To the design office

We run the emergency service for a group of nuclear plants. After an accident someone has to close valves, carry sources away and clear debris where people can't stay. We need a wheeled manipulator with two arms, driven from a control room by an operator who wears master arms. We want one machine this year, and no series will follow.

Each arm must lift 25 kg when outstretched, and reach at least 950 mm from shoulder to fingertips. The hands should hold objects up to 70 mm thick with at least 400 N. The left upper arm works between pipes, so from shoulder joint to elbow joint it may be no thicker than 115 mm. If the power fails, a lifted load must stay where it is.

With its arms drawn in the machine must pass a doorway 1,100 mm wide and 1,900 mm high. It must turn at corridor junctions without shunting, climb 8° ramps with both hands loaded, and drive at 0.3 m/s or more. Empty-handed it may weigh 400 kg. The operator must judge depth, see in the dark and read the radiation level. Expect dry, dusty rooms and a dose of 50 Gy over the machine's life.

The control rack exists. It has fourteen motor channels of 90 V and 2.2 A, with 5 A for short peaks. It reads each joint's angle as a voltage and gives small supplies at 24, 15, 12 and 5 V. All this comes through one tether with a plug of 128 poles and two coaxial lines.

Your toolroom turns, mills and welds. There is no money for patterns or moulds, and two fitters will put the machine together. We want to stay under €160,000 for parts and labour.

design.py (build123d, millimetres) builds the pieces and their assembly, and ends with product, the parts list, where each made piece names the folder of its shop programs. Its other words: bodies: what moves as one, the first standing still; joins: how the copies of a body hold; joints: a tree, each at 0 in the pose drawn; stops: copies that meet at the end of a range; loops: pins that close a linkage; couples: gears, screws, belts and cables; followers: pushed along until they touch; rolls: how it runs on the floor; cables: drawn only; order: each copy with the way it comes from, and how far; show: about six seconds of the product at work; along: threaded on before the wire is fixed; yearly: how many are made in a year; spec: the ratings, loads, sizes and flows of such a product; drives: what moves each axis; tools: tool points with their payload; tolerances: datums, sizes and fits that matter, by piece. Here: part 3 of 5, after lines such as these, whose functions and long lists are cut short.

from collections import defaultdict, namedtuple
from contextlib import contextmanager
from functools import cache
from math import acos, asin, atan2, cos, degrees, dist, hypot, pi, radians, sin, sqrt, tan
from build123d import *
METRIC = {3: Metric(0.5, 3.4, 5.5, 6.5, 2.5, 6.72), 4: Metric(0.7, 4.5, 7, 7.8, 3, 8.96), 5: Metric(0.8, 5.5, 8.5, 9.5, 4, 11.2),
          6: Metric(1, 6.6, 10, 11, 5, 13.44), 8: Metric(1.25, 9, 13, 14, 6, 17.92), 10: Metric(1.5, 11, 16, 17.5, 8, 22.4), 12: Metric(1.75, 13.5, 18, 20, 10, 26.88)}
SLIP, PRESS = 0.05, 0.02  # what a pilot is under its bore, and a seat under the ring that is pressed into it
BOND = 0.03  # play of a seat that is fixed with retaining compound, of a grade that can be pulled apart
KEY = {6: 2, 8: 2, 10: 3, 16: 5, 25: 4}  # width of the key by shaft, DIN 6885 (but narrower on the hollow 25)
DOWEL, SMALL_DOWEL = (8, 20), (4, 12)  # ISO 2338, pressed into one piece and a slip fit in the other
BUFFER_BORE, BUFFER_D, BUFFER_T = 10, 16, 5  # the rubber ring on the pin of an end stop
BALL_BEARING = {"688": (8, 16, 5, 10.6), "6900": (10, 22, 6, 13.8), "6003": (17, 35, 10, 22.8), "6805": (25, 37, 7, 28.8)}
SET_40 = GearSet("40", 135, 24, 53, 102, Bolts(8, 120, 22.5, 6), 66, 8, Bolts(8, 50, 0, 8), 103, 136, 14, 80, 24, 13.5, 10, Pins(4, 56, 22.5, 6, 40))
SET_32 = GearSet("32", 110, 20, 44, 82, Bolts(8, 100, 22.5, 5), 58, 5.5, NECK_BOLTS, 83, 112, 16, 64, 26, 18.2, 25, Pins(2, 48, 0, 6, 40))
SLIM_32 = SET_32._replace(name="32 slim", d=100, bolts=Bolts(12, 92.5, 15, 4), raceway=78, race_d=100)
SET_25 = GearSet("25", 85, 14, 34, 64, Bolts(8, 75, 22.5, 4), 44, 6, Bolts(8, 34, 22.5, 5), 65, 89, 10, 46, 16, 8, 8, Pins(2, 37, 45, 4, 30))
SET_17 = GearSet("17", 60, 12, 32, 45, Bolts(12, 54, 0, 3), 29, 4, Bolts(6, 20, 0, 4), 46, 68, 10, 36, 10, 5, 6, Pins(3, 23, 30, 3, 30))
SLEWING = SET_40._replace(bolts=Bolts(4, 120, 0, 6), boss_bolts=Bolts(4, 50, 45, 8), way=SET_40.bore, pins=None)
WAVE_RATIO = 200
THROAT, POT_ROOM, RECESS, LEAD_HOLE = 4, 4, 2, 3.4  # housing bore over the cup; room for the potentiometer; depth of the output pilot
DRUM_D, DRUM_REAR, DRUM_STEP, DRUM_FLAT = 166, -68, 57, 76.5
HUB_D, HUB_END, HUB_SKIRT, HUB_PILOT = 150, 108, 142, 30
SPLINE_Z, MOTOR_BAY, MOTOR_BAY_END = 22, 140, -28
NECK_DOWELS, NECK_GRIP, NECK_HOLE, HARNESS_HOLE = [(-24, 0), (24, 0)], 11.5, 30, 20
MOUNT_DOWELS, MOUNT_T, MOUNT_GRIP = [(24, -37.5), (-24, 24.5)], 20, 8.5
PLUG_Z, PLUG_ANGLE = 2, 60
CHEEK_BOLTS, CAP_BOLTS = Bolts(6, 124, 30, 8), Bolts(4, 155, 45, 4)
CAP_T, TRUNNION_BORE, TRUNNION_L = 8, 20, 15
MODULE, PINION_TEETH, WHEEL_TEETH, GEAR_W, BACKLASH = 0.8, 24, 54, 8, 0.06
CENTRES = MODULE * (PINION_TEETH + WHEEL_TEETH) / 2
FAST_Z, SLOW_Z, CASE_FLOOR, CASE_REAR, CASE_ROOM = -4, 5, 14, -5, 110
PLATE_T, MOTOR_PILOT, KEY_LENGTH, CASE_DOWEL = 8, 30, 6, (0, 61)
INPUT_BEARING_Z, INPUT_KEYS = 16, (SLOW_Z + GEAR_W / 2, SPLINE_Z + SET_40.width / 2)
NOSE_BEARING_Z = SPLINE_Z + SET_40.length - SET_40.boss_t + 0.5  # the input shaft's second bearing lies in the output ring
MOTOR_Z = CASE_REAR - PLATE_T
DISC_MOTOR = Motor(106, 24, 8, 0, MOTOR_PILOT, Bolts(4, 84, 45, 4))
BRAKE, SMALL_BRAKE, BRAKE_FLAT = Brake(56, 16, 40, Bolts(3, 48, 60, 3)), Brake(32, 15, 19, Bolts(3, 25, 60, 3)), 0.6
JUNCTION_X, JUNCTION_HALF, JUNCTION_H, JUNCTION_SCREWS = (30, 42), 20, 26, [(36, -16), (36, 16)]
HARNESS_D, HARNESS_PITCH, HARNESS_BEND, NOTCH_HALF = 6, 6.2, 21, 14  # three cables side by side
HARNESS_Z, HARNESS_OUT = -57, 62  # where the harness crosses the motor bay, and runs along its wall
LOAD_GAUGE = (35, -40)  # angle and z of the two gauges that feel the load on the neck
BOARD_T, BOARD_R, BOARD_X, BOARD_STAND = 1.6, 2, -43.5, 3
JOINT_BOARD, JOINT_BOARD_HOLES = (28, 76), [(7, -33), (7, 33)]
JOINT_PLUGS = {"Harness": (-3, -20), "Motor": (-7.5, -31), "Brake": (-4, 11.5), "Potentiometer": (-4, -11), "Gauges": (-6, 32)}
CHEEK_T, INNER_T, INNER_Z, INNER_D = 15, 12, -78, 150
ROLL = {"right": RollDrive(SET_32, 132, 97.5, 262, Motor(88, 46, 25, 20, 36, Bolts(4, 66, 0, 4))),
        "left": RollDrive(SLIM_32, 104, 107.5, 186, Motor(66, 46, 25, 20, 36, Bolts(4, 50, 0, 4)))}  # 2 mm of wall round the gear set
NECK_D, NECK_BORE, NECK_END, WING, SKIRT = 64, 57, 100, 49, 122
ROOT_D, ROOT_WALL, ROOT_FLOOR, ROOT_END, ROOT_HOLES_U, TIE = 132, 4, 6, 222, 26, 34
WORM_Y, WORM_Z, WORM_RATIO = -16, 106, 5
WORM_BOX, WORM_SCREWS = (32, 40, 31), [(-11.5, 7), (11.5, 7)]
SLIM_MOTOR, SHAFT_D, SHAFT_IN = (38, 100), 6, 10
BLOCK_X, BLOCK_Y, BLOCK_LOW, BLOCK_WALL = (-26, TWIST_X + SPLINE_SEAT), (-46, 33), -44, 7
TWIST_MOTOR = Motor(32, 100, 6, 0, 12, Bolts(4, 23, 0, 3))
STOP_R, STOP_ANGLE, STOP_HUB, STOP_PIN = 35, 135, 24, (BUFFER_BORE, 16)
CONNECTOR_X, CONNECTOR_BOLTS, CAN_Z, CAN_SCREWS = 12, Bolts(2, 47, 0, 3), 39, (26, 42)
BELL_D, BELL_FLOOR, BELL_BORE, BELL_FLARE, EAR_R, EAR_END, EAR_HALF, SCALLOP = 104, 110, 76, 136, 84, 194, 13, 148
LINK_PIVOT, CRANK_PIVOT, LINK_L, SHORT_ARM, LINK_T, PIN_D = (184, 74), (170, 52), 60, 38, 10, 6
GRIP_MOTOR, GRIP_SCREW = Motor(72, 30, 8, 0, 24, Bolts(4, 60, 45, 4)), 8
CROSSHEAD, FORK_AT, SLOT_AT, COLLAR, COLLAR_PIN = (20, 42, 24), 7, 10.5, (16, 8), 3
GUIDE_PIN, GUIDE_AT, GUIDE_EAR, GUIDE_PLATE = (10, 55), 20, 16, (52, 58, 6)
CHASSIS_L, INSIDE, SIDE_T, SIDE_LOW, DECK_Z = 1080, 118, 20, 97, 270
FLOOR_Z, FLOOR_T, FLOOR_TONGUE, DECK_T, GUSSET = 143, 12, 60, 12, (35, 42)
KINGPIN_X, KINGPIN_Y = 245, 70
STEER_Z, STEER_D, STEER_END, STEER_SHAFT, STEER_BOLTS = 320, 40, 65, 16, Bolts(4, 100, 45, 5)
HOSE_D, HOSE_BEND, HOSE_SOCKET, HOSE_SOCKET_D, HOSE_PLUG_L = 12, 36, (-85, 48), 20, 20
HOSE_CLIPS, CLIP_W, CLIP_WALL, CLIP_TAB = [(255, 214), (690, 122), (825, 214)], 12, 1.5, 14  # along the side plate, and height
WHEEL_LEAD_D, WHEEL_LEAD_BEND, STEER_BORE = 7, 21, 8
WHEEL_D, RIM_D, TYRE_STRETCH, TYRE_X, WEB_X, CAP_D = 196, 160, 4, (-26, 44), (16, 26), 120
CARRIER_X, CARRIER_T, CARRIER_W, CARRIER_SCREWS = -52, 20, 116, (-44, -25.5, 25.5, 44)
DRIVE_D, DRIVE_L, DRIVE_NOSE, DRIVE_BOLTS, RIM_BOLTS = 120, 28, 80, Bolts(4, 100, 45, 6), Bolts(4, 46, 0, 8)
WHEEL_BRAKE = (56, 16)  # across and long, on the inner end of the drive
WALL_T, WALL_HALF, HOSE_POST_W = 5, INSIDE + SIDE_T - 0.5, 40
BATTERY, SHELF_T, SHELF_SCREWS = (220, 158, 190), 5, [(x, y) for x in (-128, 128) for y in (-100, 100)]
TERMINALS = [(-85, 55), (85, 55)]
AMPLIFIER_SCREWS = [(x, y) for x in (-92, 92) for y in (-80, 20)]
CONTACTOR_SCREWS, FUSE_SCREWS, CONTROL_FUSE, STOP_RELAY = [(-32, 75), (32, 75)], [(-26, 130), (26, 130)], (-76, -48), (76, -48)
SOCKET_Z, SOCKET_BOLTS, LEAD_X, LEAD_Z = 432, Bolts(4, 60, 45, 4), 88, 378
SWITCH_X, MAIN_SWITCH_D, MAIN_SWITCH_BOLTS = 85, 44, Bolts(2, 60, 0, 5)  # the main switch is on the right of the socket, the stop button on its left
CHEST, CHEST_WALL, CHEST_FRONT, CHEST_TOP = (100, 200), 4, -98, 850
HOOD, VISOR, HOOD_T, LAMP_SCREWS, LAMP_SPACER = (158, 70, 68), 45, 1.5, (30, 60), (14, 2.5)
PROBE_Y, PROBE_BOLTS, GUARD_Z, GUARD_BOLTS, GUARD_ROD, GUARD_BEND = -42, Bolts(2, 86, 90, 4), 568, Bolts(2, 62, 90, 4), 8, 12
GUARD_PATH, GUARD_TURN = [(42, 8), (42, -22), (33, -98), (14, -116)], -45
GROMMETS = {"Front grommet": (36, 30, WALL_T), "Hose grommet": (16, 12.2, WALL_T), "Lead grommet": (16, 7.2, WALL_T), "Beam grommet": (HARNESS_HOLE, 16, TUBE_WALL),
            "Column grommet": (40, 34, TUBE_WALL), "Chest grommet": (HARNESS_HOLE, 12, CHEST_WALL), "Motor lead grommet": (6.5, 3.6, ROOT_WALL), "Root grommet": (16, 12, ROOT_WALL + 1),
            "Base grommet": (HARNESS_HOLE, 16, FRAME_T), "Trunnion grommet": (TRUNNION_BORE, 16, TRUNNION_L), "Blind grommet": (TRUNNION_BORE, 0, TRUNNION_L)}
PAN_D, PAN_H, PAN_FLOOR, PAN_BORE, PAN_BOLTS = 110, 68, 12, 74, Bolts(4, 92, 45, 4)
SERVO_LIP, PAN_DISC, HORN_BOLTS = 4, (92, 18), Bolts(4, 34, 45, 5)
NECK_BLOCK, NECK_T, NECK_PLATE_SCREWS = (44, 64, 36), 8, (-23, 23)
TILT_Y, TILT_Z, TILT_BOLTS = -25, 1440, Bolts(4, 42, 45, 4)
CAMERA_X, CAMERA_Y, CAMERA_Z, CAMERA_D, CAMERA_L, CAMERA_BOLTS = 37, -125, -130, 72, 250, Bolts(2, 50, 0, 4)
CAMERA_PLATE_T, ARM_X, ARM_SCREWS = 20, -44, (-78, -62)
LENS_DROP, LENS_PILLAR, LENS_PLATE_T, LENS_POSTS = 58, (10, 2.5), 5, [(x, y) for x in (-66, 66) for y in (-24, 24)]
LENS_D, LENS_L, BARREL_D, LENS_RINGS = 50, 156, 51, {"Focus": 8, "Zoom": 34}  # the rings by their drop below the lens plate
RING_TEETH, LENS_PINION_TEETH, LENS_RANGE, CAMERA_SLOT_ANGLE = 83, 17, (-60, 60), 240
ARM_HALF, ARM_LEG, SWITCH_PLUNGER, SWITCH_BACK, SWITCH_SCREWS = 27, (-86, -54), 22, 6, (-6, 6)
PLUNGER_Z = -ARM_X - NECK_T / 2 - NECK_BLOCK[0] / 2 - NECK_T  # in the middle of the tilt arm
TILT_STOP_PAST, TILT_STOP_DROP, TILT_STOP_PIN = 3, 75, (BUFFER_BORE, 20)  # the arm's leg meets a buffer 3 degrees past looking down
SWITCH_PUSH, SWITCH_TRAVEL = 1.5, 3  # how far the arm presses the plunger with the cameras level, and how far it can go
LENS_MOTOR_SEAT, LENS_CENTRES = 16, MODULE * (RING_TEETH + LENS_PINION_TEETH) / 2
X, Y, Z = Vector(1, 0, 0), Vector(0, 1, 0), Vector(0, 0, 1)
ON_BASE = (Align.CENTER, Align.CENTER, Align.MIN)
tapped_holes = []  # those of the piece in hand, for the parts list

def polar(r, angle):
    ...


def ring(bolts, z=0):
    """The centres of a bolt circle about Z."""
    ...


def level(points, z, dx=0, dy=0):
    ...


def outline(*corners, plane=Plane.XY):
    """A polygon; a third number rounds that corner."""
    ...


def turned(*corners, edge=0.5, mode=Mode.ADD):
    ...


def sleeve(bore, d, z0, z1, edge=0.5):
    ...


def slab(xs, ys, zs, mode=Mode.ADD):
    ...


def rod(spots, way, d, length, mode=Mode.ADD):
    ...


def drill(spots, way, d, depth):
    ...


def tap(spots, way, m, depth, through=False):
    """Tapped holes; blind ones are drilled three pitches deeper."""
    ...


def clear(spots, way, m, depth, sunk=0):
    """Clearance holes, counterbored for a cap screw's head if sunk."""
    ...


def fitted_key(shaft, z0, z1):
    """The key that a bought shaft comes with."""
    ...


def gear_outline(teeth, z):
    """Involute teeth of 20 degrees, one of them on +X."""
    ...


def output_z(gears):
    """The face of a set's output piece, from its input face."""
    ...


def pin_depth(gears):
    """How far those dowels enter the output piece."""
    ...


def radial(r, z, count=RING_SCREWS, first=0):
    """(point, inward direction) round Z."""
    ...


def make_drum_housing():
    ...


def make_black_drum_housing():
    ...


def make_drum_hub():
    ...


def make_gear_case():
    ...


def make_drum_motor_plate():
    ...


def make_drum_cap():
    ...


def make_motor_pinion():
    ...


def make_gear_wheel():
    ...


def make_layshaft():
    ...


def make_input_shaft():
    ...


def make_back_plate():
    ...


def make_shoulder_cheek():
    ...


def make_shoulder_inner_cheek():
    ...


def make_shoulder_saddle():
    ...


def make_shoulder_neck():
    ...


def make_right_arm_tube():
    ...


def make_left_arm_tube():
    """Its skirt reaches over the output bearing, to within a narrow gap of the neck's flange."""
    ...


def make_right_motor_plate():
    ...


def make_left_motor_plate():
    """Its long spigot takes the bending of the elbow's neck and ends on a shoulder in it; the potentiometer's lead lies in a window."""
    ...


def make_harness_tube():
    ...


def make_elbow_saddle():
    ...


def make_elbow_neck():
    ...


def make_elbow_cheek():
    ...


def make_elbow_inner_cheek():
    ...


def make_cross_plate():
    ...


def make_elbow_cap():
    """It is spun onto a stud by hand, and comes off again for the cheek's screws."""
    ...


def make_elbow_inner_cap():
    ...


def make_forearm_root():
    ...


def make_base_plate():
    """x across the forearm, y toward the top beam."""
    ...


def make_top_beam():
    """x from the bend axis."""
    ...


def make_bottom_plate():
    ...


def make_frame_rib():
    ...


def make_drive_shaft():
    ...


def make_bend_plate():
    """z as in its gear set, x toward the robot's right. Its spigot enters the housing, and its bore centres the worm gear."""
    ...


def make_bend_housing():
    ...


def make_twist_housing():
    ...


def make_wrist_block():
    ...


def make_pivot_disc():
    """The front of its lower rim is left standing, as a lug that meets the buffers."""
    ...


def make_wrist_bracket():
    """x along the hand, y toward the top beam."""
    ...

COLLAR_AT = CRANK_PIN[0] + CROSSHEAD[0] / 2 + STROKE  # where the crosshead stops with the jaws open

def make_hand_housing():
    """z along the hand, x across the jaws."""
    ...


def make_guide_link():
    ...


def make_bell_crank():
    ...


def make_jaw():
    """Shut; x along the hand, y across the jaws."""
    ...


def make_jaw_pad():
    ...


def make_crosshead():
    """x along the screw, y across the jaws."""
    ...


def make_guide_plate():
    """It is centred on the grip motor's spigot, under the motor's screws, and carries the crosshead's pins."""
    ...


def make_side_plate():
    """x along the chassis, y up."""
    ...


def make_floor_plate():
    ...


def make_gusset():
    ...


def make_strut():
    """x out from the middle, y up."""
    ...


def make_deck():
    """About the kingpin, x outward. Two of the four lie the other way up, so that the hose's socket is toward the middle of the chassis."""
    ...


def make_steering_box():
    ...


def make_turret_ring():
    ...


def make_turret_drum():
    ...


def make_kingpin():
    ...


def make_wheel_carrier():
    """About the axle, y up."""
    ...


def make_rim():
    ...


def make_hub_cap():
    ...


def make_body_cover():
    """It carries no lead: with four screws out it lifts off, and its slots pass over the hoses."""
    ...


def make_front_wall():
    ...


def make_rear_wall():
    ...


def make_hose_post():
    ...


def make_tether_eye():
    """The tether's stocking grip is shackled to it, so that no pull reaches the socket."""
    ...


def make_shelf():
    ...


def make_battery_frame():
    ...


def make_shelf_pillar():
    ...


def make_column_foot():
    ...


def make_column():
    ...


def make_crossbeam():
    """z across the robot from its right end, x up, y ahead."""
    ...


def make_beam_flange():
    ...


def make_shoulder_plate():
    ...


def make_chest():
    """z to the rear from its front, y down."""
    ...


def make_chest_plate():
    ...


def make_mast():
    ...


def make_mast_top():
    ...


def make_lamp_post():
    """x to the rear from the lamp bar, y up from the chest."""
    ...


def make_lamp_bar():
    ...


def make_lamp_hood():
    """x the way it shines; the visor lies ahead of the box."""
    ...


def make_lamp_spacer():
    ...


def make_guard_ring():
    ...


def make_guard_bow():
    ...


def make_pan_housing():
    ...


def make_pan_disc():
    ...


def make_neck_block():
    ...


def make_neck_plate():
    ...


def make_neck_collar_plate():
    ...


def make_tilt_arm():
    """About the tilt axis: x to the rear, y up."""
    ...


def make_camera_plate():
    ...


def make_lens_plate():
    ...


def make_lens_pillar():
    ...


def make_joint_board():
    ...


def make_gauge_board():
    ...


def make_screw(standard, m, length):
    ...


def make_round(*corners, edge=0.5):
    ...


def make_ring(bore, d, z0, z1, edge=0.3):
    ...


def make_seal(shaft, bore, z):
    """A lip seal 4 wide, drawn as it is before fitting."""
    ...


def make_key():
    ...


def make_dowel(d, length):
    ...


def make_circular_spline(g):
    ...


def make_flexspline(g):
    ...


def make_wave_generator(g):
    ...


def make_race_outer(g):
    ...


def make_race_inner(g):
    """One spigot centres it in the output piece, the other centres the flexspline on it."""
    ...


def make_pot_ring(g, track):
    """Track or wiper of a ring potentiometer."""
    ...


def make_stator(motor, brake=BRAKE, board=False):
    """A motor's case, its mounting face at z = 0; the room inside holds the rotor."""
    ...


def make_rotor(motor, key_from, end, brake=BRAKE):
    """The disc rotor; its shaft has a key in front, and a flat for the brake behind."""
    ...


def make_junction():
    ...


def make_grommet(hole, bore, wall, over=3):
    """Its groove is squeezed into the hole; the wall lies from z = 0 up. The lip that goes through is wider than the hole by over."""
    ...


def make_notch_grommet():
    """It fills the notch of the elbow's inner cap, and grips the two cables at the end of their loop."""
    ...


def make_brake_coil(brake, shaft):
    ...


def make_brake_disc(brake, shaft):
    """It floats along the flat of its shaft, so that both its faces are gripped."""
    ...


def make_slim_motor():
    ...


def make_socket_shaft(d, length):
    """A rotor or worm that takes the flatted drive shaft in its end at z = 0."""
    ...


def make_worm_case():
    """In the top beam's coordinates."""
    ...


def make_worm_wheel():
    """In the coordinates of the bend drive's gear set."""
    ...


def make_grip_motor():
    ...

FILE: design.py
def make_grip_spindle():
    """Cross-drilled for the pin of its collar."""
    with BuildPart() as spindle:
        turned((0, 6.1), (20, 6.1), (20, GRIP_MOTOR.length + 2), (GRIP_SCREW, GRIP_MOTOR.length + 2), (GRIP_SCREW, spindle_length()), (0, spindle_length()))
        drill([(-GRIP_SCREW, 0, COLLAR_AT - BELL_FLOOR + COLLAR[1] / 2)], X, COLLAR_PIN, 2 * GRIP_SCREW)
    return spindle.part


def spindle_length():
    return round(COLLAR_AT - BELL_FLOOR + COLLAR[1] + 1)


def make_collar():
    d, width = COLLAR
    with BuildPart() as collar:
        sleeve(GRIP_SCREW + SLIP, d, 0, width)
        drill([(-d / 2, 0, width / 2)], X, COLLAR_PIN, d)
    return collar.part


def make_connector():
    with BuildPart() as plug:
        with BuildSketch():
            SlotOverall(CONNECTOR_BOLTS.circle + 8, 22)
            Circle(20)
        extrude(amount=3)
        turned((0, 3), (38, 3), (38, 22), (32, 22), (32, 10), (0, 10))
        clear(ring(CONNECTOR_BOLTS), Z, CONNECTOR_BOLTS.m, 3)
    return plug.part


def make_preamplifier():
    with BuildPart() as can:
        rod([(6, CAN_Z, 17)], X, 28, 62)
        rod([(68, CAN_Z, 17)], X, 32, 6)
        slab((CAN_SCREWS[0] - 6, CAN_SCREWS[1] + 6), (CAN_Z - 6, CAN_Z + 6), (0, 6))
        tap([(x, CAN_Z, 0) for x in CAN_SCREWS], Z, 3, 7)
    return can.part


def make_block(xs, ys, zs):
    with BuildPart() as block:
        slab(xs, ys, zs)
    return block.part


def make_steering_motor():
    """About the kingpin, from the deck's top."""
    axis = STEER_Z - DECK_Z - DECK_T
    with BuildPart() as case:
        slab((-42, 42), (-42, 42), (0, 6))
        slab((-28, 28), (-28, 28), (6, axis))
        slab((-42, -28), (-STEER_D / 2 - 2, STEER_D / 2 + 2), (6, axis))
        rod([(-28, 0, axis)], -X, STEER_D, KINGPIN_X - STEER_END - 40)
        rod([(-28, 0, axis)], -X, STEER_D - 8, KINGPIN_X - STEER_END - 28)
        rod([(STEER_END - KINGPIN_X, 0, axis)], X, STEER_D, 6)
        # The brush gear's end is slotted for air.
        with Locations(Plane((STEER_END - KINGPIN_X + 9, 0, axis), z_dir=X)), PolarLocations(STEER_D / 2 - 4, 10):
            Box(6, 4, 14, mode=Mode.SUBTRACT)
        drill([(0, 0, 0)], Z, 30.1, axis - 4)
        drill([(0, 0, 0)], Z, STEER_BORE + 4, axis)
        clear(ring(STEER_BOLTS), Z, STEER_BOLTS.m, 6)
    return case.part


def make_steering_shaft():
    top = STEER_Z - DECK_Z - DECK_T - 4.1
    with BuildPart() as shaft:
        turned((STEER_BORE, -22), (STEER_SHAFT - 0.02, -22), (STEER_SHAFT - 0.02, 0), (30, 0), (30, top), (STEER_BORE, top))
        fitted_key(STEER_SHAFT, -21, -3)
    return shaft.part


def make_hose_clip():
    """The hose runs along z; y stands off the plate, and the tab points to +X."""
    r = HOSE_D / 2 + CLIP_WALL
    with BuildPart() as clip:
        with BuildSketch():
            Rectangle(CLIP_TAB + 6, 2, align=(Align.MIN, Align.MIN))
            with Locations((0, r)):
                Circle(r)
                Circle(HOSE_D / 2, mode=Mode.SUBTRACT)
        extrude(amount=CLIP_W / 2, both=True)
        clear([(CLIP_TAB, 0, 0)], Y, 5, 2)
    return clip.part


def make_wheel_drive():
    back, (brake_d, brake_l) = CARRIER_X - DRIVE_L, WHEEL_BRAKE
    with BuildPart() as case:
        turned((0, back - brake_l), (brake_d, back - brake_l), (brake_d, back - 6), (76, back - 6), (84, back), (DRIVE_D, back), (DRIVE_D, CARRIER_X), (DRIVE_NOSE, CARRIER_X),
               (DRIVE_NOSE, 3.9), (36.1, 3.9), (36.1, -40), (0, -40), edge=1)
        clear(ring(DRIVE_BOLTS, back), Z, DRIVE_BOLTS.m, DRIVE_L)
    return case.part


def make_wheel_flange():
    with BuildPart() as hub:
        turned((0, -39.9), (36, -39.9), (36, 4), (66, 4), (66, WEB_X[0]), (HUB_PILOT - SLIP, WEB_X[0]), (HUB_PILOT - SLIP, WEB_X[0] + 5), (0, WEB_X[0] + 5))
        tap(ring(RIM_BOLTS, WEB_X[0]), -Z, RIM_BOLTS.m, WEB_X[0] - 4, through=True)
    return hub.part


def make_tyre():
    (inner, outer), r, bore = TYRE_X, WHEEL_D / 2, RIM_D - TYRE_STRETCH
    with BuildPart() as tyre:
        revolve(outline((bore / 2, inner), (r, inner, 14), (r, outer, 14), (bore / 2, outer), plane=Plane.XZ), Axis.Z)
        for z in (-8, 3, 15, 26):
            turned((WHEEL_D - 6, z - 1.2), (WHEEL_D + 2, z - 1.2), (WHEEL_D + 2, z + 1.2), (WHEEL_D - 6, z + 1.2), edge=0, mode=Mode.SUBTRACT)
    return tyre.part


def make_battery():
    with BuildPart() as battery:
        Box(*BATTERY, align=ON_BASE)
        rod(level(TERMINALS, BATTERY[2]), Z, 14, 16)
    return battery.part


def make_footed_box(screws, wide, long, high):
    """A unit on a foot 4 thick with holes for M4."""
    xs, ys = [p[0] for p in screws], [p[1] for p in screws]
    mid = (min(ys) + max(ys)) / 2
    with BuildPart() as unit:
        slab((min(xs) - 6, max(xs) + 6), (mid - long / 2, mid + long / 2), (0, 4))
        slab((-wide / 2, wide / 2), (mid - long / 2, mid + long / 2), (4, high))
        clear(level(screws, 0), Z, 4, 4)
    return unit.part


def make_tether_socket():
    with BuildPart() as socket:
        turned((0, -26), (36, -26), (36, 0), (39.5, 0), (39.5, 24), (33, 24), (33, 6), (0, 6))
        slab((-28, 28), (-28, 28), (-6, 0))
        tap(ring(SOCKET_BOLTS), -Z, SOCKET_BOLTS.m, 6, through=True)
    return socket.part


def make_ring_terminal(m):
    with BuildPart() as terminal:
        sleeve(m + 0.3, 2 * m, 0, 1, edge=0)
        slab((m - 1, 2 * m), (-m / 2, m / 2), (0, 1))
        slab((2 * m, 3.6 * m), (-m / 2, m / 2), (0, m))
    return terminal.part


def make_main_switch():
    with BuildPart() as switch:
        sleeve(0, MAIN_SWITCH_D, -40, 0)
        with BuildSketch():
            SlotOverall(MAIN_SWITCH_BOLTS.circle + 14, MAIN_SWITCH_D + 8)
        extrude(amount=4)
        sleeve(0, 22, 4, 18)
        slab((-4, 4), (-22, 22), (18, 34))
        clear(ring(MAIN_SWITCH_BOLTS), Z, MAIN_SWITCH_BOLTS.m, 4)
    return switch.part


def make_lamp():
    half = HOOD[1] / 2 - HOOD_T
    with BuildPart() as lamp:
        slab((14, 74), (-half, half), (-HOOD[2] / 2 + 1, HOOD[2] / 2 - 2 * HOOD_T - 1))
        with Locations((100, 0, -2)):
            Sphere(38, mode=Mode.SUBTRACT)
        rod([(58, 0, -2)], X, 10, 13)
        for side in (-1, 1):
            tap([(x, side * half, -12) for x in LAMP_SCREWS], Y * -side, 4, 6)
    return lamp.part


def make_probe():
    collar = GUARD_Z + 8 - CHEST_TOP + CHEST[1]
    with BuildPart() as probe:
        turned((0, 0), (98, 0), (98, -6), (72, -6), (72, -28), (66, -30), (66, -44), (72, -46), (72, collar), (46, collar), (46, collar - 90), (34, collar - 102), (0, collar - 102))
        clear(ring(PROBE_BOLTS), -Z, PROBE_BOLTS.m, 6)
        tap(ring(GUARD_BOLTS._replace(first=GUARD_BOLTS.first + GUARD_TURN), collar), Z, GUARD_BOLTS.m, 10)
    return probe.part


def make_pan_servo():
    with BuildPart() as case:
        turned((0, -50), (PAN_BORE - 0.1, -50), (PAN_BORE - 0.1, 0), (PAN_D - 6, 0), (PAN_D - 6, SERVO_LIP), (46.1, SERVO_LIP), (46.1, SERVO_LIP - 16), (0, SERVO_LIP - 16))
        clear(ring(PAN_BOLTS), Z, PAN_BOLTS.m, SERVO_LIP)
    return case.part


def make_tilt_servo():
    length = NECK_BLOCK[0] + NECK_T
    with BuildPart() as case:
        turned((0, -length), (56, -length), (56, 0), (46.1, 0), (46.1, -16), (0, -16))
        tap(ring(TILT_BOLTS, -length), Z, TILT_BOLTS.m, 10)
    return case.part


def make_servo_horn():
    with BuildPart() as horn:
        sleeve(0, 46, -15.9, 6)
        tap(ring(HORN_BOLTS, 6), -Z, HORN_BOLTS.m, 13)
    return horn.part


def make_limit_switch():
    with BuildPart() as switch:
        slab((-11, 11), (-14, 14), (0, 14))
        drill([(0, 14, PLUNGER_Z)], -Y, 5.05, 8 + SWITCH_TRAVEL)
        clear([(x, -SWITCH_BACK, 0) for x in SWITCH_SCREWS], Z, 3, 14)
    return switch.part


def make_switch_plunger():
    with BuildPart() as plunger:
        rod([(0, 6, PLUNGER_Z)], Y, 5, SWITCH_PLUNGER - 6)
    return plunger.part


def make_camera():
    with BuildPart() as camera:
        turned((25.4, 0), (62, 0), (62, 56), (CAMERA_D, 58), (CAMERA_D, 146), (CAMERA_D - 3, 147), (CAMERA_D - 3, 150), (CAMERA_D - 1, 151), (CAMERA_D - 1, CAMERA_L), (0, CAMERA_L), (0, 6), (25.4, 6), edge=0.8)
        tap(ring(CAMERA_BOLTS), Z, CAMERA_BOLTS.m, 9)
        # Slots over the tube's trimmers
        for d, z in ((62, 16), (CAMERA_D, 72)):
            with BuildSketch(Plane((*polar(d / 2, CAMERA_SLOT_ANGLE), z), x_dir=Z, z_dir=polar(1, CAMERA_SLOT_ANGLE))):
                SlotOverall(14, 4)
            extrude(amount=-2, mode=Mode.SUBTRACT)
    return camera.part


def barrel_z(drop):
    """The middle of a lens ring, from the C mount."""
    return -CAMERA_PLATE_T - LENS_DROP - LENS_PLATE_T - drop - GEAR_W / 2


def make_lens():
    """C mount at z = 0, and a sunshade at its far end; its two barrels turn in grooves."""
    end = -LENS_L
    with BuildPart() as lens:
        turned((0, 4), (25.4, 4), (25.4, 0), (34, 0), (34, -28), (44, -32), (44, -50), (LENS_D, -52), (LENS_D, end + 22), (46, end + 20), (46, end + 16), (LENS_D, end + 12), (LENS_D, end),
               (44, end), (36, end + 10), (22, end + 7), (0, end + 6))
        for z in map(barrel_z, LENS_RINGS.values()):
            turned((44, z - 6.05), (BARREL_D, z - 6.05), (BARREL_D, z + 6.05), (44, z + 6.05), edge=0, mode=Mode.SUBTRACT)
    return lens.part


def make_lens_ring():
    with BuildPart() as gear:
        extrude(gear_outline(RING_TEETH, -GEAR_W / 2), GEAR_W)
        drill([(0, 0, -GEAR_W / 2)], Z, BARREL_D - 2 * PRESS, GEAR_W)
    return gear.part


def make_lens_motor():
    spigot = LENS_MOTOR_SEAT - BOND
    return make_round((5.05, -LENS_PLATE_T), (spigot, -LENS_PLATE_T), (spigot, 0), (22, 0), (22, 26), (19, 26), (19, 42), (0, 42), (0, 16), (12.1, 16), (12.1, 10), (5.05, 10))


def make_lens_pinion(drop):
    """With its motor's shaft; it lies drop below the lens plate."""
    top = -LENS_PLATE_T - drop
    with BuildPart() as pinion:
        extrude(gear_outline(LENS_PINION_TEETH, top - GEAR_W), GEAR_W)
        turned((0, top), (5, top), (5, 10.1), (12, 10.1), (12, 15.9), (0, 15.9), edge=0)
    return pinion.part


# ======== Parts list

shapes, pieces = {}, {}
AL, STEEL = "aluminium 6061-T6", "mild steel S235"
BRIGHT, BLACK, DARK, FRAME_GREY, SOOT = "aluminium", "#1d1d20 anodised aluminium", "#4a4a4e anodised aluminium", "#c4c4c4 paint", "#232325 paint"


def made(name, make, material=AL, finish=BRIGHT, folder=None):
    shapes[name] = make()
    pieces[name] = {"folder": folder or name.lower().replace(" ", "_"), "material": material, "finish": finish}
    tapped_holes.clear()


def bought(name, shape, what, grams=None, finish="steel", threads=(), **more):
    shapes[name] = shape
    pieces[name] = {"bought": what, "finish": finish, **more}
    if grams:
        pieces[name]["grams"] = grams
    if tapped_holes or threads:
        pieces[name]["threads"] = [*tapped_holes, *threads]
    tapped_holes.clear()


def thread(male, d, pitch, z0, z1):
    return {"male": male, "d": d, "pitch": pitch, "from": [0, 0, z0], "to": [0, 0, z1]}

def list_made_pieces():
    for name, make in {
            "Drum housing": make_drum_housing, "Drum hub": make_drum_hub, "Drum cap": make_drum_cap, "Gear case": make_gear_case, "Drum motor plate": make_drum_motor_plate,
            "Back plate": make_back_plate, "Shoulder cheek": make_shoulder_cheek, "Shoulder inner cheek": make_shoulder_inner_cheek, "Shoulder saddle": make_shoulder_saddle,
            "Shoulder neck": make_shoulder_neck, "Right arm tube": make_right_arm_tube, "Left arm tube": make_left_arm_tube, "Right motor plate": make_right_motor_plate,
            "Left motor plate": make_left_motor_plate, "Harness tube": make_harness_tube, "Elbow saddle": make_elbow_saddle, "Elbow neck": make_elbow_neck,
            "Elbow cheek": make_elbow_cheek, "Elbow inner cheek": make_elbow_inner_cheek, "Cross plate": make_cross_plate, "Elbow cap": make_elbow_cap,
            "Elbow inner cap": make_elbow_inner_cap, "Base plate": make_base_plate, "Top beam": make_top_beam, "Bottom plate": make_bottom_plate, "Frame rib": make_frame_rib,
            "Bend plate": make_bend_plate, "Bend housing": make_bend_housing, "Twist housing": make_twist_housing, "Wrist block": make_wrist_block, "Pivot disc": make_pivot_disc,
            "Wrist bracket": make_wrist_bracket, "Turret ring": make_turret_ring, "Turret drum": make_turret_drum, "Rim": make_rim, "Shelf": make_shelf,
            "Shelf pillar": make_shelf_pillar, "Lamp spacer": make_lamp_spacer, "Pan disc": make_pan_disc, "Neck block": make_neck_block,
            "Camera plate": make_camera_plate, "Lens pillar": make_lens_pillar}.items():
        made(name, make)
    for name, make in {"Black drum housing": make_black_drum_housing, "Shoulder plate": make_shoulder_plate, "Hand housing": make_hand_housing, "Pan housing": make_pan_housing,
                       "Neck plate": make_neck_plate, "Neck collar plate": make_neck_collar_plate}.items():
        made(name, make, finish=BLACK)
    for name, make in {"Forearm root": make_forearm_root, "Hub cap": make_hub_cap, "Lens plate": make_lens_plate, "Tilt arm": make_tilt_arm}.items():
        made(name, make, finish=DARK)
    for name, make in {"hub": make_drum_hub, "cap": make_drum_cap}.items():
        made(f"Black drum {name}", make, finish=BLACK, folder=f"drum_{name}")
    for name, make in {"Side plate": make_side_plate, "Floor plate": make_floor_plate, "Gusset": make_gusset, "Strut": make_strut, "Deck": make_deck,
                       "Battery frame": make_battery_frame, "Front wall": make_front_wall, "Rear wall": make_rear_wall, "Hose post": make_hose_post, "Tether eye": make_tether_eye, "Chest": make_chest,
                       "Chest plate": make_chest_plate, "Lamp post": make_lamp_post, "Lamp bar": make_lamp_bar, "Guard ring": make_guard_ring, "Guard bow": make_guard_bow}.items():
        made(name, make, STEEL, FRAME_GREY)
    for name, make in {"Column foot": make_column_foot, "Column": make_column, "Crossbeam": make_crossbeam, "Beam flange": make_beam_flange, "Mast": make_mast,
                       "Mast top": make_mast_top, "Wheel carrier": make_wheel_carrier}.items():
        made(name, make, STEEL, SOOT)
    for name, make in {"Motor pinion": make_motor_pinion, "Gear wheel": make_gear_wheel, "Layshaft": make_layshaft}.items():
        made(name, make, "case-hardening steel 16MnCr5", "steel")
    for name, make in {"Input shaft": make_input_shaft, "Drive shaft": make_drive_shaft, "Kingpin": make_kingpin, "Guide plate": make_guide_plate}.items():
        made(name, make, "steel C45", "blackened steel")
    made("Guide link", make_guide_link, "alloy steel 42CrMo4", "blackened steel")
    made("Bell crank", make_bell_crank, "alloy steel 42CrMo4", "blackened steel")
    made("Jaw", make_jaw, "aluminium 7075-T6")
    made("Jaw pad", make_jaw_pad, "rubber NBR", "black rubber")
    made("Crosshead", make_crosshead, "phosphor bronze", "bronze")
    made("Steering box", make_steering_box, "aluminium 5052-H32")
    made("Lamp hood", make_lamp_hood, "aluminium 5052-H32")
    made("Body cover", make_body_cover, "aluminium 5052-H32", "#58585a paint")
    made("Joint board", make_joint_board, "FR4", "green plastic")
    made("Gauge board", make_gauge_board, "FR4", "green plastic")


def list_bought_parts():
    for number, (bore, outside, width, shoulder) in BALL_BEARING.items():
        bought(f"Bearing {number} inner", make_ring(bore, shoulder, 0, width), f"BEARING {number}")
        bought(f"Bearing {number} outer", make_ring(shoulder + 0.05, outside, 0, width), f"BEARING {number}")
    for g, grams in ((SET_40, 1700), (SET_32, 890), (SLIM_32, 660), (SET_25, 400), (SET_17, 150)):
        what = f"strain wave gear set size {g.name}, ratio {WAVE_RATIO}, high torque, with Oldham hub"
        bought(f"Circular spline {g.name}", make_circular_spline(g), what, round(0.5 * grams))
        bought(f"Flexspline {g.name}", make_flexspline(g), what, round(0.2 * grams))
        bought(f"Wave generator {g.name}", make_wave_generator(g), what, round(0.3 * grams))
        what = f"ring potentiometer {g.nose} x {g.race_d - 6}, conductive plastic, 5 kOhm"
        bought(f"Potentiometer track {g.name}", make_pot_ring(g, True), what, round(0.18 * g.race_d), "black plastic")
        bought(f"Potentiometer wiper {g.name}", make_pot_ring(g, False), what, round(0.12 * g.race_d), "brown plastic")
    for name, g in (*((f"Output bearing {g.name}", g) for g in (SET_40, SET_32, SLIM_32, SET_25, SET_17)), ("Turret bearing", SLEWING)):
        what = f"sealed crossed roller bearing {g.way} x {g.race_d} x {g.race_w} with spigots and {g.bolts.count} mounting holes"
        bought(f"{name} outer", make_race_outer(g), what, material="steel")
        bought(f"{name} inner", make_race_inner(g), what, material="steel")
    bought("Drum seal", make_seal(SET_40.race_d, HUB_SKIRT, DRUM_STEP + 3), "rotary lip seal 136 x 142 x 4 NBR", 8, "black rubber", material="rubber NBR")
    bought("Harness junction", make_junction(), "moulded harness junction with keyed plugs for snap-in contacts, 36 poles, 250 V 5 A", 25, "black plastic")
    for name, (hole, bore, wall) in GROMMETS.items():
        bought(name, make_grommet(hole, bore, wall), f"cable grommet {hole} x {bore} x {wall}" if bore else f"blind grommet {hole} x {wall}", finish="black rubber", material="rubber NBR")
    hole = GROMMETS["Motor lead grommet"][0]
    bought("Small blind grommet", make_grommet(hole, 0, ROOT_WALL, 0.8), f"blind grommet {hole} x {ROOT_WALL}, inner lip {hole + 0.8}", finish="black rubber", material="rubber NBR")
    bought("Notch grommet", make_notch_grommet(), "split cable entry grommet 18 x 13 for two cables", finish="black rubber", material="rubber NBR")
    bought("Stop buffer", make_ring(0.97 * BUFFER_BORE, BUFFER_D, 0, BUFFER_T), f"rubber buffer ring {BUFFER_BORE} x {BUFFER_D} x {BUFFER_T}, 90 Shore A", finish="black rubber", material="rubber NBR")
    for d, length in (DOWEL, SMALL_DOWEL, STOP_PIN, TILT_STOP_PIN, (PIN_D, 2 * EAR_HALF), (PIN_D, CROSSHEAD[2])):
        bought(f"Pin {d}x{length}", make_dowel(d, length), f"ISO2338 {d}x{length}")
    for d, length in (SET_40.pins[3:], SET_25.pins[3:], SET_17.pins[3:], GUIDE_PIN):
        bought(f"Pin {d}x{length}", make_dowel(d, length), f"hardened and ground dowel pin ISO 8734 {d} m6 x {length}", material="steel")
    d, w = SET_40.shaft, KEY[SET_40.shaft]
    bought("Key", make_key(), f"parallel key DIN 6885 A {w}x{w}x{KEY_LENGTH}", material="steel")
    bought("Input key", make_block((d / 2 - 0.6 * w, d / 2 + 0.4 * w), (-w / 2, w / 2), (-GEAR_W / 2, GEAR_W / 2)), f"parallel key DIN 6885 B {w}x{w}x{GEAR_W}", material="steel")
    gap = INPUT_BEARING_Z - SLOW_Z - GEAR_W
    bought("Spacer ring", make_ring(d + 0.1, d + 3, 0, gap), f"spacer ring {d} x {d + 3} x {gap}", material="steel")

    what = "DC disc-rotor motor 90 V 150 W 3000 rpm 0.48 N m, with thermal switch"
    bought("Disc motor stator", make_stator(DISC_MOTOR, board=True), what, 950, "#3a3f4a paint")
    bought("Disc motor rotor", make_rotor(DISC_MOTOR, FAST_Z - MOTOR_Z + 1, FAST_Z - MOTOR_Z + GEAR_W), what, 110, "copper")
    for side, grams in (("right", 1150), ("left", 700)):
        drive = ROLL[side]
        what = f"hollow-shaft DC disc-rotor geared motor {drive.motor.d} mm, 90 V 150 W, 5:1, 600 rpm"
        bought(f"{side.title()} roll motor stator", make_stator(drive.motor), what, grams, "#3a3f4a paint")
        bought(f"{side.title()} roll motor rotor", make_rotor(drive.motor, PLATE_T + 2, PLATE_T + drive.gears.width), what, 190, "copper")
    bought("Roll seal", make_seal(SET_32.race_d, SKIRT, SET_32.length + 2), f"rotary lip seal {SET_32.race_d} x {SKIRT} x 4 NBR", 6, "black rubber", material="rubber NBR")
    for name, size, shaft, watts, torque, grams in (("Brake", BRAKE, DISC_MOTOR.shaft, 7, 1, 235), ("Roll brake", BRAKE, SET_32.shaft, 7, 2.5, 210), ("Wrist brake", SMALL_BRAKE, SHAFT_D, 4, 0.2, 70)):
        what = f"spring-applied brake 24 V {watts} W {torque} N m, bore {shaft}"
        bought(f"{name} coil", make_brake_coil(size, shaft), what, round(0.9 * grams), "blackened steel")
        bought(f"{name} disc", make_brake_disc(size, shaft), what, round(0.1 * grams), "brown plastic")
    what = "DC motor 38 mm, 90 V 120 W 5000 rpm 0.23 N m"
    bought("Bend motor stator", make_slim_motor(), what, 400, "black paint")
    bought("Bend motor rotor", make_socket_shaft(24, 69.9), what, 110, "copper")
    what = f"worm gearbox {WORM_RATIO}:1, centres 16, with spigot and peg"
    bought("Worm case", make_worm_case(), what, 90, "aluminium")
    bought("Worm", make_socket_shaft(12, WORM_BOX[0] - 3.1), what, 20)
    bought("Worm wheel", make_worm_wheel(), what, 35, "bronze")
    what = "DC geared motor 32 mm, 90 V 60 W, 4:1, 1500 rpm 0.3 N m"
    bought("Twist motor stator", make_stator(TWIST_MOTOR, SMALL_BRAKE), what, 330, "#55565a paint")
    bought("Twist motor rotor", make_rotor(TWIST_MOTOR, BLOCK_WALL + 2, BLOCK_WALL + SET_17.width, SMALL_BRAKE), what, 30, "copper")
    what = "flat DC geared motor 90 V 120 W, 5:1, 600 rpm 1.8 N m, with thrust bearing, multi-turn potentiometer and M8 spindle"
    bought("Grip motor stator", make_grip_motor(), what, 520, "#3a3f4a paint")
    bought("Grip motor spindle", make_grip_spindle(), what, 70, threads=[thread(True, GRIP_SCREW, METRIC[GRIP_SCREW].pitch, GRIP_MOTOR.length + 2, spindle_length())])
    bought("Spindle collar", make_collar(), f"set collar DIN 705 B {GRIP_SCREW}", material="steel")
    bought("Spring pin", make_ring(COLLAR_PIN - 1.2, COLLAR_PIN + 0.04, 0, COLLAR[0]), f"spring pin ISO 8752 {COLLAR_PIN} x {COLLAR[0]}, drawn as fitted", finish="blackened steel", material="spring steel")
    gauge = make_block((-5, 5), (0, 0.4), (-3, 3))
    bought("Strain gauge", gauge, "wire strain gauge 350 Ohm", 0.1, "#b5762a plastic")
    bought("Load gauge", gauge, "semiconductor strain gauge, compensated half bridge 1 kOhm", 0.1, "#b5762a plastic")
    bought("Wrist connector", make_connector(), "round keyed socket, 19 poles", 45, "aluminium")
    bought("Wrist plug", make_round((0, 10), (32, 10), (32, 22), (36, 22), (36, 26), (0, 26)), "round keyed plug, 19 poles", 25, "black plastic")
    bought("Gauge preamplifier", make_preamplifier(), "in-line bridge preamplifier 5 V", 60, "aluminium")
    bought("Board spacer", make_ring(3.2, 6, 0, 4, 0), "spacer 3.2 x 6 x 4 PA", 0.1, "white plastic", material="PA6")

    what = "right-angle DC geared motor 24 V 60 W, 600:1, 50 N m, self-locking, with hollow output shaft and potentiometer"
    bought("Steering motor", make_steering_motor(), what, 2100, "#8c8c90 paint")
    bought("Steering motor shaft", make_steering_shaft(), what, 200)
    what = "planetary geared wheel motor 24 V 200 W, 75:1, 40 N m, with tachometer and a spring-applied brake of 40 N m"
    bought("Wheel drive", make_wheel_drive(), what, 3750, "#2c2c2e paint")
    bought("Wheel drive flange", make_wheel_flange(), what, 700)
    d, top = HOSE_SOCKET_D, DECK_T + 8
    bought("Hose socket", make_round((0, -3), (14, -3), (14, -11), (d, -11), (d, -3), (d + 6, -3), (d + 6, 0), (d, 0), (d, top), (0, top)), "round keyed bulkhead socket M20, 6 poles, 25 A", 35, "aluminium",
           threads=[thread(True, d, 1.5, 0, top)])
    bought("Hose socket nut", make_ring(d, d + 6, DECK_T, DECK_T + 5), "ring nut M20x1.5", 8, "aluminium", threads=[thread(False, d, 1.5, DECK_T, DECK_T + 5)])
    bought("Hose plug", make_round((0, -HOSE_PLUG_L), (18, -HOSE_PLUG_L), (24, -16), (24, -4), (d, -4), (d, -11), (0, -11)), "round keyed plug with cable grip, 6 poles, 25 A", 30, "aluminium")
    bought("Hose clip", make_hose_clip(), f"rubber-lined P-clip DIN 3016 for {HOSE_D} mm, hole for M5", 6)
    bought("Tyre", make_tyre(), "solid rubber tyre 196 x 70, stretched onto a 160 rim", 850, "#4b4b4d rubber", material="rubber NR")
    bought("Battery", make_battery(), "sealed lead battery 12 V 60 Ah", 19000, "black plastic")
    bought("Drive amplifier", make_footed_box(AMPLIFIER_SCREWS, 166, 116, 56), "servo amplifier for eight DC motors, 24 V, 20 A a channel, with stop ramp and brake outputs", 1900, "aluminium")
    bought("Contactor", make_footed_box(CONTACTOR_SCREWS, 48, 40, 55), "contactor 24 V 100 A with suppressed coil", 420, "black plastic")
    bought("Fuse", make_footed_box(FUSE_SCREWS, 36, 24, 22), "fuse 80 A in holder", 60, "black plastic")
    bought("Control fuse", make_footed_box(FUSE_SCREWS, 36, 24, 22), "fuse 7.5 A in holder", 50, "black plastic")
    bought("Charge fuse", make_footed_box(FUSE_SCREWS, 36, 24, 22), "fuse 10 A in holder, with blocking diode", 60, "black plastic")
    bought("Slope sensor", make_footed_box(FUSE_SCREWS, 36, 24, 20), "two-axis inclinometer 24 V, 15 degrees each way", 70, "aluminium")
    bought("Stop relay", make_footed_box(FUSE_SCREWS, 36, 24, 20), "latching stop relay 24 V with start input, one contact at once and one after 0.6 s", 90, "yellow plastic")
    bought("Main switch", make_main_switch(), "battery main switch 24 V 100 A", 180, "black plastic")
    bought("Earth terminal", make_ring_terminal(5), "ring terminal M5 for 2.5 mm2, toothed", 2, "brass")
    bought("Small earth terminal", make_ring_terminal(4), "ring terminal M4 for 0.5 mm2, toothed", 1, "brass")
    bought("Tether socket", make_tether_socket(), "flange socket, 128 poles and 2 coaxial, keyed, 250 V 7.5 A", 240, "aluminium")
    bought("Stop button", make_round((0, -45), (22, -45), (22, 0), (29, 0), (29, 10), (22, 10), (22, 18), (40, 18), (40, 24), (28, 30), (0, 30)),
           "emergency stop button 22 mm, two opening contacts", 70, "red plastic", threads=[thread(True, 22, 1, 0, -14)])
    bought("Stop button nut", make_ring(22, 30, -WALL_T - 6, -WALL_T), "ring nut M22x1", 5, "black plastic", threads=[thread(False, 22, 1, -WALL_T - 6, -WALL_T)])
    bought("Lamp", make_lamp(), "halogen floodlight insert 24 V 55 W", 160, "chrome")
    bought("Radiation probe", make_probe(), "ionisation chamber with preamplifier, 15 V", 900, "black paint")
    for name, shape, what in (("Pan", make_pan_servo, "geared servo 24 V 15 W, 10 N m, with potentiometer and end stops"),
                              ("Tilt", make_tilt_servo, "geared servo 24 V 20 W, 12 N m, with potentiometer and holding brake")):
        bought(f"{name} servo", shape(), what, 520, "black paint")
        bought(f"{name} servo horn", make_servo_horn(), what, 110, "aluminium")
    bought("Camera", make_camera(), "vidicon television camera 12 V 8 W, C mount", 1100, "aluminium", threads=[thread(False, 25.4, 0.794, 0, 6)])
    what = "zoom lens 12 to 75 mm, C mount"
    bought("Lens", make_lens(), what, 380, "#3a3a3e anodised aluminium", threads=[thread(True, 25.4, 0.794, 0, 4)])
    bought("Lens barrel", make_ring(44.1, BARREL_D, -6, 6, 0.5), what, 20, "#3a3a3e anodised aluminium")
    bought("Lens ring", make_lens_ring(), f"lens gear ring, module {MODULE}, {RING_TEETH} teeth, bore {BARREL_D}", 30, "aluminium")
    for name, drop in LENS_RINGS.items():
        what = f"geared {name.lower()} motor 12 V 1 W, 50 rpm 0.05 N m, with potentiometer and pinion of {LENS_PINION_TEETH} teeth"
        bought(f"{name} motor", make_lens_motor(), what, 45, "chrome")
        bought(f"{name} pinion", make_lens_pinion(drop), what, 10, "brass")
    what = "plunger limit switch, two changeover contacts, 24 V"
    bought("Tilt limit switch", make_limit_switch(), what, 28, "aluminium")
    bought("Tilt limit switch plunger", make_switch_plunger(), what, 2)


# ======== Putting it together: each call places copies and adds their step to the order of assembly

places, bodies = defaultdict(list), defaultdict(list, frame=[])
joins, joints, stops, couples, followers, loops, drives, tools, cables, wheels, order = ([] for _ in range(11))
benches, hulls = [(order, [])], {}  # the steps and the copies of each open group; the box corners of each copy
WORLD = Location()


def frame(base, origin=(0, 0, 0), z=Z, x=X):
    return base * Location(Plane(origin, x_dir=x, z_dir=z))


def point(at, p=(0, 0, 0)):
    return [round(v, 9) for v in (at * Pos(*p)).position]


def heading(at, way):
    return [round(v, 12) for v in (at * Pos(*Vector(way).normalized())).position - at.position]


def place(piece, body, at):
    places[piece].append(at)
    bodies[body].append(name := f"{piece}-{len(places[piece])}")
    hulls[name] = [point(at, p) for p in box_corners(piece)]
    return name


@cache
def box_corners(piece):
    box = shapes[piece].bounding_box(optimal=False)
    return [(x, y, z) for x in (box.min.X, box.max.X) for y in (box.min.Y, box.max.Y) for z in (box.min.Z, box.max.Z)]


def span(names, way):
    along = [x * way[0] + y * way[1] + z * way[2] for name in names for x, y, z in hulls[name]]
    return min(along), max(along)


def travel(names, there, way):
    """How far these copies go along way until they are clear of their neighbours."""
    plane = Plane((0, 0, 0), z_dir=way)
    for axis in (tuple(plane.x_dir), tuple(plane.y_dir), way):
        low, high = span(names, axis)
        there = [name for name in there if (other := span([name], axis))[0] < high + 1 and other[1] > low - 1]
    return round(span(there or names, way)[1] - low) + 5


def step(names, at=WORLD, way=None, far=None, held=None):
    steps, there = benches[-1]
    steps.append({"put": list(names), **({"from": heading(at, way), "travel": far or travel(held or names, there, heading(at, way))} if way else {})})
    there.extend(held or names)
    return names


def put(piece, body, at, way=None, far=None):
    """One copy; it comes from way, in its own coordinates."""
    return step([place(piece, body, at)], at, way, far)[0]


def put_round(piece, body, at, *moves):
    """One copy that comes round a corner; its moves lead from its place outward."""
    name = put(piece, body, at)
    benches[-1][0][-1]["path"] = [list(in_world(at, move)) for move in moves]
    return name


def put_unit(way, *parts):
    """The (piece, body, place) parts of one bought unit."""
    return step([place(*part) for part in parts], parts[0][2], way)


@contextmanager
def bench(name, at=WORLD, way=None):
    """A group that is built aside, and then comes from way."""
    benches.append(([], []))
    yield
    steps, held = benches.pop()
    benches[-1][0].append({"group": name, "steps": steps})
    step([f"@{name}"], at, way, held=held)


def screw(m, length, body, at, spots, way, standard="ISO4762", far=None, name=None):
    """Screws that bear at spots and are driven along way. Cap screws are of class 12.9; all but the earth screws go in with medium thread lock."""
    piece = f"{name or dict(ISO4762='Cap screw', ISO7380='Button screw', ISO10642='Countersunk screw')[standard]} M{m}x{length}"
    if piece not in shapes:
        bought(piece, make_screw(standard, m, length), f"{standard} M{m}x{length}", finish="steel" if standard == "ISO7380" else "blackened steel")
    step([place(piece, body, at * Location(Plane(p, z_dir=-way))) for p in spots], at, -way, far)


def dowels(size, body, at, spots, way, inside):
    """Pins that are pressed along way, so far inside the face on which spots lie."""
    d, length = size
    return step([place(f"Pin {d}x{length}", body, at * Location(Plane(Vector(p) + way * inside, z_dir=-way))) for p in spots], at, -way)


def join(how, first, *others):
    joins.extend([first, other, how] for other in others)


def hinge(name, on, moves, at, axis=Z, limits=None, now=0):
    joints.append({"name": name, "type": "hinge", "on": on, "moves": moves, "at": point(at), "axis": heading(at, axis), **({"range": [v - now for v in limits]} if limits else {})})


def drive(joint, by, rated, peak, speed, brake=False):
    drives.append({"joint": joint, "by": list(by), "rated": rated, "peak": peak, "speed": speed, "brake": brake})


def ball_bearing(number, at, way, housing, shaft):
    return put_unit(way, (f"Bearing {number} outer", housing, at), (f"Bearing {number} inner", shaft, at))


def cable(d, *legs, finish="black rubber"):
    """Each leg: a body, a frame, and its (point, direction) pairs."""
    cables.append({"d": d, "finish": finish, "through": [[body, point(at, p), heading(at, way)] for body, at, *stations in legs for p, way in stations]})


def abreast(offset, way, *legs):
    """The legs of a cable that keeps its place in a bundle through every bend; it lies offset from the middle where the bundle runs along way."""
    for body, at, *stations in legs:
        for p, ahead in stations:
            ahead = Vector(heading(at, ahead))
            offset, way = offset - (way + ahead) * (ahead.dot(offset) / (1 + way.dot(ahead))), ahead
            yield body, WORLD, (Vector(point(at, p)) + offset, way)


def in_world(at, vector):
    return Vector(point(at, vector)) - at.position


def earth(body, at, m=4):
    """A ring terminal on bare metal, for the screw that follows; where its lead leaves."""
    put("Earth terminal" if m == 5 else "Small earth terminal", body, at, Z, 12)
    return body, at, ((3.6 * m, 0, m / 2), X)


def output_end(tag, g, piece, fixed, core, moving, out, length):
    """Bearing, potentiometer and flexspline, dowelled and screwed to the output piece that is there."""
    pins = dowels((g.pins.d, g.pins.length), moving, out, ring(g.pins, output_z(g) + RECESS), Z, pin_depth(g))
    join("press", piece, *pins)
    with bench(f"{tag} bearing", out, -Z):
        outer, inner = put_unit(None, (f"Output bearing {g.name} outer", fixed, core), (f"Output bearing {g.name} inner", moving, out))
        track, wiper = put_unit(Z, (f"Potentiometer track {g.name}", fixed, core), (f"Potentiometer wiper {g.name}", moving, out))
    join("glue", track, outer)
    join("glue", wiper, inner)
    cup = put(f"Flexspline {g.name}", moving, out, -Z)
    for part in (inner, cup):
        join("glue", part, *pins)
    screw(g.boss_bolts.m, length, moving, out, ring(g.boss_bolts, g.length - g.boss_t), Z)
    return cup, inner


def strain_wave(joint, fixed, core, wave, cup, sense):
    """The wave generator's own hinge; sense is 1 if the joint turns the flexspline about +Z of the set."""
    hinge(f"{joint} wave", fixed, f"{joint} wave", core)
    couples.append({"follows": f"{joint} wave", "drive": joint, "ratio": -sense * WAVE_RATIO, "between": [wave, cup], "unit": True})


def brake(name, size, fixed, turning, at, clocked=WORLD):
    put_unit(-Z, (f"{name} coil", fixed, at), (f"{name} disc", turning, at * clocked))
    screw(size.bolts.m, 20, fixed, at, ring(size.bolts, -size.length), Z)


def drum(joint, fixed, at, moving, out, sense, kind="Drum"):
    """A drum with all that it hides, still open at the rear; at is the housing's place and out the hub's."""
    g, core, lift = SET_40, at * Pos(0, 0, SPLINE_Z), Pos(0, 0, SPLINE_Z)
    wave_body, lay_body, rotor_body = (f"{joint} {part}" for part in ("wave", "layshaft", "rotor"))
    lay, motor = at * Pos(0, CENTRES) * Rot(0, 0, 90), at * Pos(0, 0, MOTOR_Z)
    slow, fast = Rot(0, 0, 90 + 180 / WHEEL_TEETH), Rot(0, 0, 90 + 180 / PINION_TEETH)
    join("press", hub := put(f"{kind} hub", moving, out), put("Drum seal", moving, out, -Z))
    cup, output_ring = output_end(joint, g, hub, fixed, core, moving, out * lift, 40)
    housing = put(f"{kind} housing", fixed, at, -Z)
    join("press", housing, *dowels(DOWEL, fixed, at, [(DRUM_FLAT, y, z) for y, z in (NECK_DOWELS if kind == "Drum" else MOUNT_DOWELS)], -X, DOWEL[1] / 2))
    gauges = [frame(at, (*polar(MOTOR_BAY / 2 - 0.07, angle), LOAD_GAUGE[1]), Vector(polar(1, angle - 90)), Z) for angle in (LOAD_GAUGE[0], -LOAD_GAUGE[0])]
    join("glue", housing, *(put_round("Load gauge", fixed, gauge, 5 * Y, -50 * X) for gauge in gauges))
    put("Circular spline 40", fixed, core, -Z)
    with bench(f"{joint} gears", at, -Z):
        case = put("Gear case", fixed, at)
        join("press", case, *dowels(SMALL_DOWEL, fixed, at, [(*CASE_DOWEL, CASE_REAR)], Z, SMALL_DOWEL[1] / 2))
        with bench(f"{joint} input shaft", at, Z):
            shaft = put("Input shaft", wave_body, at * slow)
            outer, inner = ball_bearing("6900", at * Pos(0, 0, INPUT_BEARING_Z), -Z, fixed, wave_body)
        put("Spacer ring", wave_body, at * Pos(0, 0, SLOW_Z + GEAR_W), -Z)
        slow_key, wave_key = (put("Input key", wave_body, at * slow * Pos(0, 0, z), X, 5) for z in INPUT_KEYS)
        slow_wheel = put("Gear wheel", wave_body, at * slow * Pos(0, 0, SLOW_Z), -Z)
        wave = put("Wave generator 40", wave_body, core * slow, Z)
        nose = ball_bearing("688", at * Pos(0, 0, NOSE_BEARING_Z), Z, moving, wave_body)
        with bench(f"{joint} layshaft", at, -Z):
            layshaft = put("Layshaft", lay_body, lay)
            lay_key = put("Key", lay_body, lay * Pos(0, 0, FAST_Z + GEAR_W / 2), X)
            fast_wheel = put("Gear wheel", lay_body, lay * Pos(0, 0, FAST_Z), -Z)
            front = ball_bearing("688", lay * Pos(0, 0, CASE_FLOOR), Z, fixed, lay_body)
            rear = ball_bearing("688", lay * Pos(0, 0, CASE_REAR - BALL_BEARING["688"][2]), -Z, fixed, lay_body)
        with bench(f"{joint} motor", at, -Z):
            stator, rotor = put_unit(None, ("Disc motor stator", fixed, motor), ("Disc motor rotor", rotor_body, motor * fast))
            pinion = put("Motor pinion", rotor_body, at * fast * Pos(0, 0, FAST_Z), Z)
            plate = put("Drum motor plate", fixed, at, Z)
            screw(DISC_MOTOR.bolts.m, 14, fixed, at, ring(DISC_MOTOR.bolts, CASE_REAR), -Z, "ISO10642")
    join("press", case, outer)
    join("press", shaft, inner, nose[1])
    join("press", layshaft, front[1], rear[1])
    # Keys carry the torque; retaining compound keeps the hubs from walking along their shafts.
    join("glue", case, front[0])
    join("glue", plate, rear[0])
    join("glue", output_ring, nose[0])
    join("glue", shaft, wave, slow_wheel, wave_key, slow_key)
    join("glue", layshaft, fast_wheel, lay_key)
    join("glue", rotor, pinion)
    screw(g.bolts.m, 100, fixed, at, ring(g.bolts, MOTOR_Z), Z)
    back = MOTOR_Z - DISC_MOTOR.length
    brake("Brake", BRAKE, fixed, rotor_body, at * Pos(0, 0, back), fast)
    top = back - BOARD_STAND - BOARD_T
    put("Joint board", fixed, frame(at, (BOARD_X, 0, back - BOARD_STAND), -Z), Z)
    screw(3, 6, fixed, at, level(JOINT_BOARD_HOLES, top, BOARD_X), Z)
    put("Harness junction", fixed, at * Pos(0, 0, back), -Z)
    screw(3, 30, fixed, at, level(JUNCTION_SCREWS, back - JUNCTION_H), Z)
    for spot, way in radial(DRUM_D / 2 - 1, PLUG_Z, 2, PLUG_ANGLE):
        screw(12, 12, fixed, at, [spot], way, "ISO4026", name="Grease plug")

    strain_wave(joint, fixed, core, wave, cup, sense)
    hinge(lay_body, fixed, lay_body, lay)
    hinge(rotor_body, fixed, rotor_body, at)
    couples.append({"follows": lay_body, "drive": wave_body, "ratio": -WHEEL_TEETH / PINION_TEETH, "between": [layshaft, slow_wheel]})
    couples.append({"follows": rotor_body, "drive": lay_body, "ratio": -WHEEL_TEETH / PINION_TEETH, "between": [pinion, fast_wheel]})
    # 0.48 N m x 1012 x 0.6, at 2.2 A. 25 kg at full reach ask about 400 N m: a short-time load. At rest this axis's own brake holds it, with 1012 N m;
    # the motor's thermal switch lies in that brake's release line, so a trip sets the brake.
    drive(joint, (stator, rotor), 290, 600, 18, brake=True)
    low, r = top - 6, g.bolts.circle / 2
    plug = {name: ((BOARD_X + x, -y, low), Z) for name, (x, y) in JOINT_PLUGS.items()}
    cable(2, (fixed, at, ((-r, 0, SPLINE_Z + g.length + g.race_w), -Z), ((-r, 0, low), -Z), ((-54, 5.5, low - 8.3), (12.5, 11, 0)), plug["Potentiometer"]), finish="grey rubber")
    # The red lead has four cores: two for the armature and two for the thermal switch.
    cable(4, (fixed, at, ((-22, 38, back), -Z), ((-22, 38, low), -Z), ((-36, 34.5, low - 14.5), (-4, -1, 0)), plug["Motor"]), finish="red rubber")
    cable(2, (fixed, at, ((-14, -18, back - BRAKE.length), -Z), ((-24, -16, low - 14), (-5, 1, 0)), ((-36, -14, low - 13), (-5, 1, 0.5)), plug["Brake"]), finish="blue rubber")
    cable(4.5, (fixed, at, ((JUNCTION_X[0], 12, -60.5), -X), ((0, 15, -62.5), (-1, 0.1, 0)), ((-31.5, 19, -62.5), (-1, 0.1, 0)), plug["Harness"]))
    # The two half bridges are joined, and one lead takes the full bridge to the board.
    cable(1.2, (fixed, gauges[0], ((-3, 0.4, 0), Y)), (fixed, at, ((49, 16, -42), -Y), ((49, -16, -42), -Y)), (fixed, gauges[1], ((-3, 0.4, 0), -Y)), finish="white rubber")
    cable(2, (fixed, gauges[1], ((3, 0.4, 0), Y)), (fixed, at, ((20, -40, -44), -X), ((-38, -37, low - 10), (-1, 0.3, 0)), plug["Gauges"]), finish="white rubber")


def close_drum(fixed, at, kind="Drum"):
    """The cap goes on last, when the harness is plugged in."""
    cap = put(f"{kind} cap", fixed, at, -Z)
    screw(CAP_BOLTS.m, 16, fixed, at, ring(CAP_BOLTS, DRUM_REAR - CAP_T), Z, "ISO10642")
    join("press", cap, put("Trunnion grommet" if kind == "Drum" else "Blind grommet", fixed, at * Pos(0, 0, INNER_Z - BALL_BEARING["6805"][2]), -Z, 22))
    return cap


def packed(k):
    """Where cable k (-1, 0, 1) of the harness lies in a round bore."""
    return polar(HARNESS_PITCH / sqrt(3), 120 * k)


def to_trunnion(y, x, across):
    """A cable's way from y on a drum's junction out through its trunnion, in which it lies at x, across."""
    r = HARNESS_BEND - 2
    return [((JUNCTION_X[0], y, HARNESS_Z), -X), ((x + r, y, HARNESS_Z), -X), ((x, across, HARNESS_Z - r), -Z)]


def to_neck(y=0, z=0, across=0):
    """A cable's way from y on a drum's junction out through its neck, in which it lies at z, across."""
    r = HARNESS_OUT - JUNCTION_X[1]
    return [((JUNCTION_X[1], y, HARNESS_Z), X), ((HARNESS_OUT, y, HARNESS_Z + r), Z), ((HARNESS_OUT, y, z - r), Z), ((HARNESS_OUT + r, across, z), X)]


def backward(stations):
    return [(p, -Vector(way)) for p, way in stations[::-1]]

def inner_cheek(piece, body, out, housing, cap):
    at = out * Pos(0, 0, INNER_Z - INNER_T)
    with bench(f"{body} inner cheek", out, -Z):
        cheek = put(piece, body, at)
        outer, inner = ball_bearing("6805", out * Pos(0, 0, INNER_Z - BALL_BEARING["6805"][2]), Z, body, housing)
    join("press", cheek, outer)
    join("glue", cap, inner)
    return at
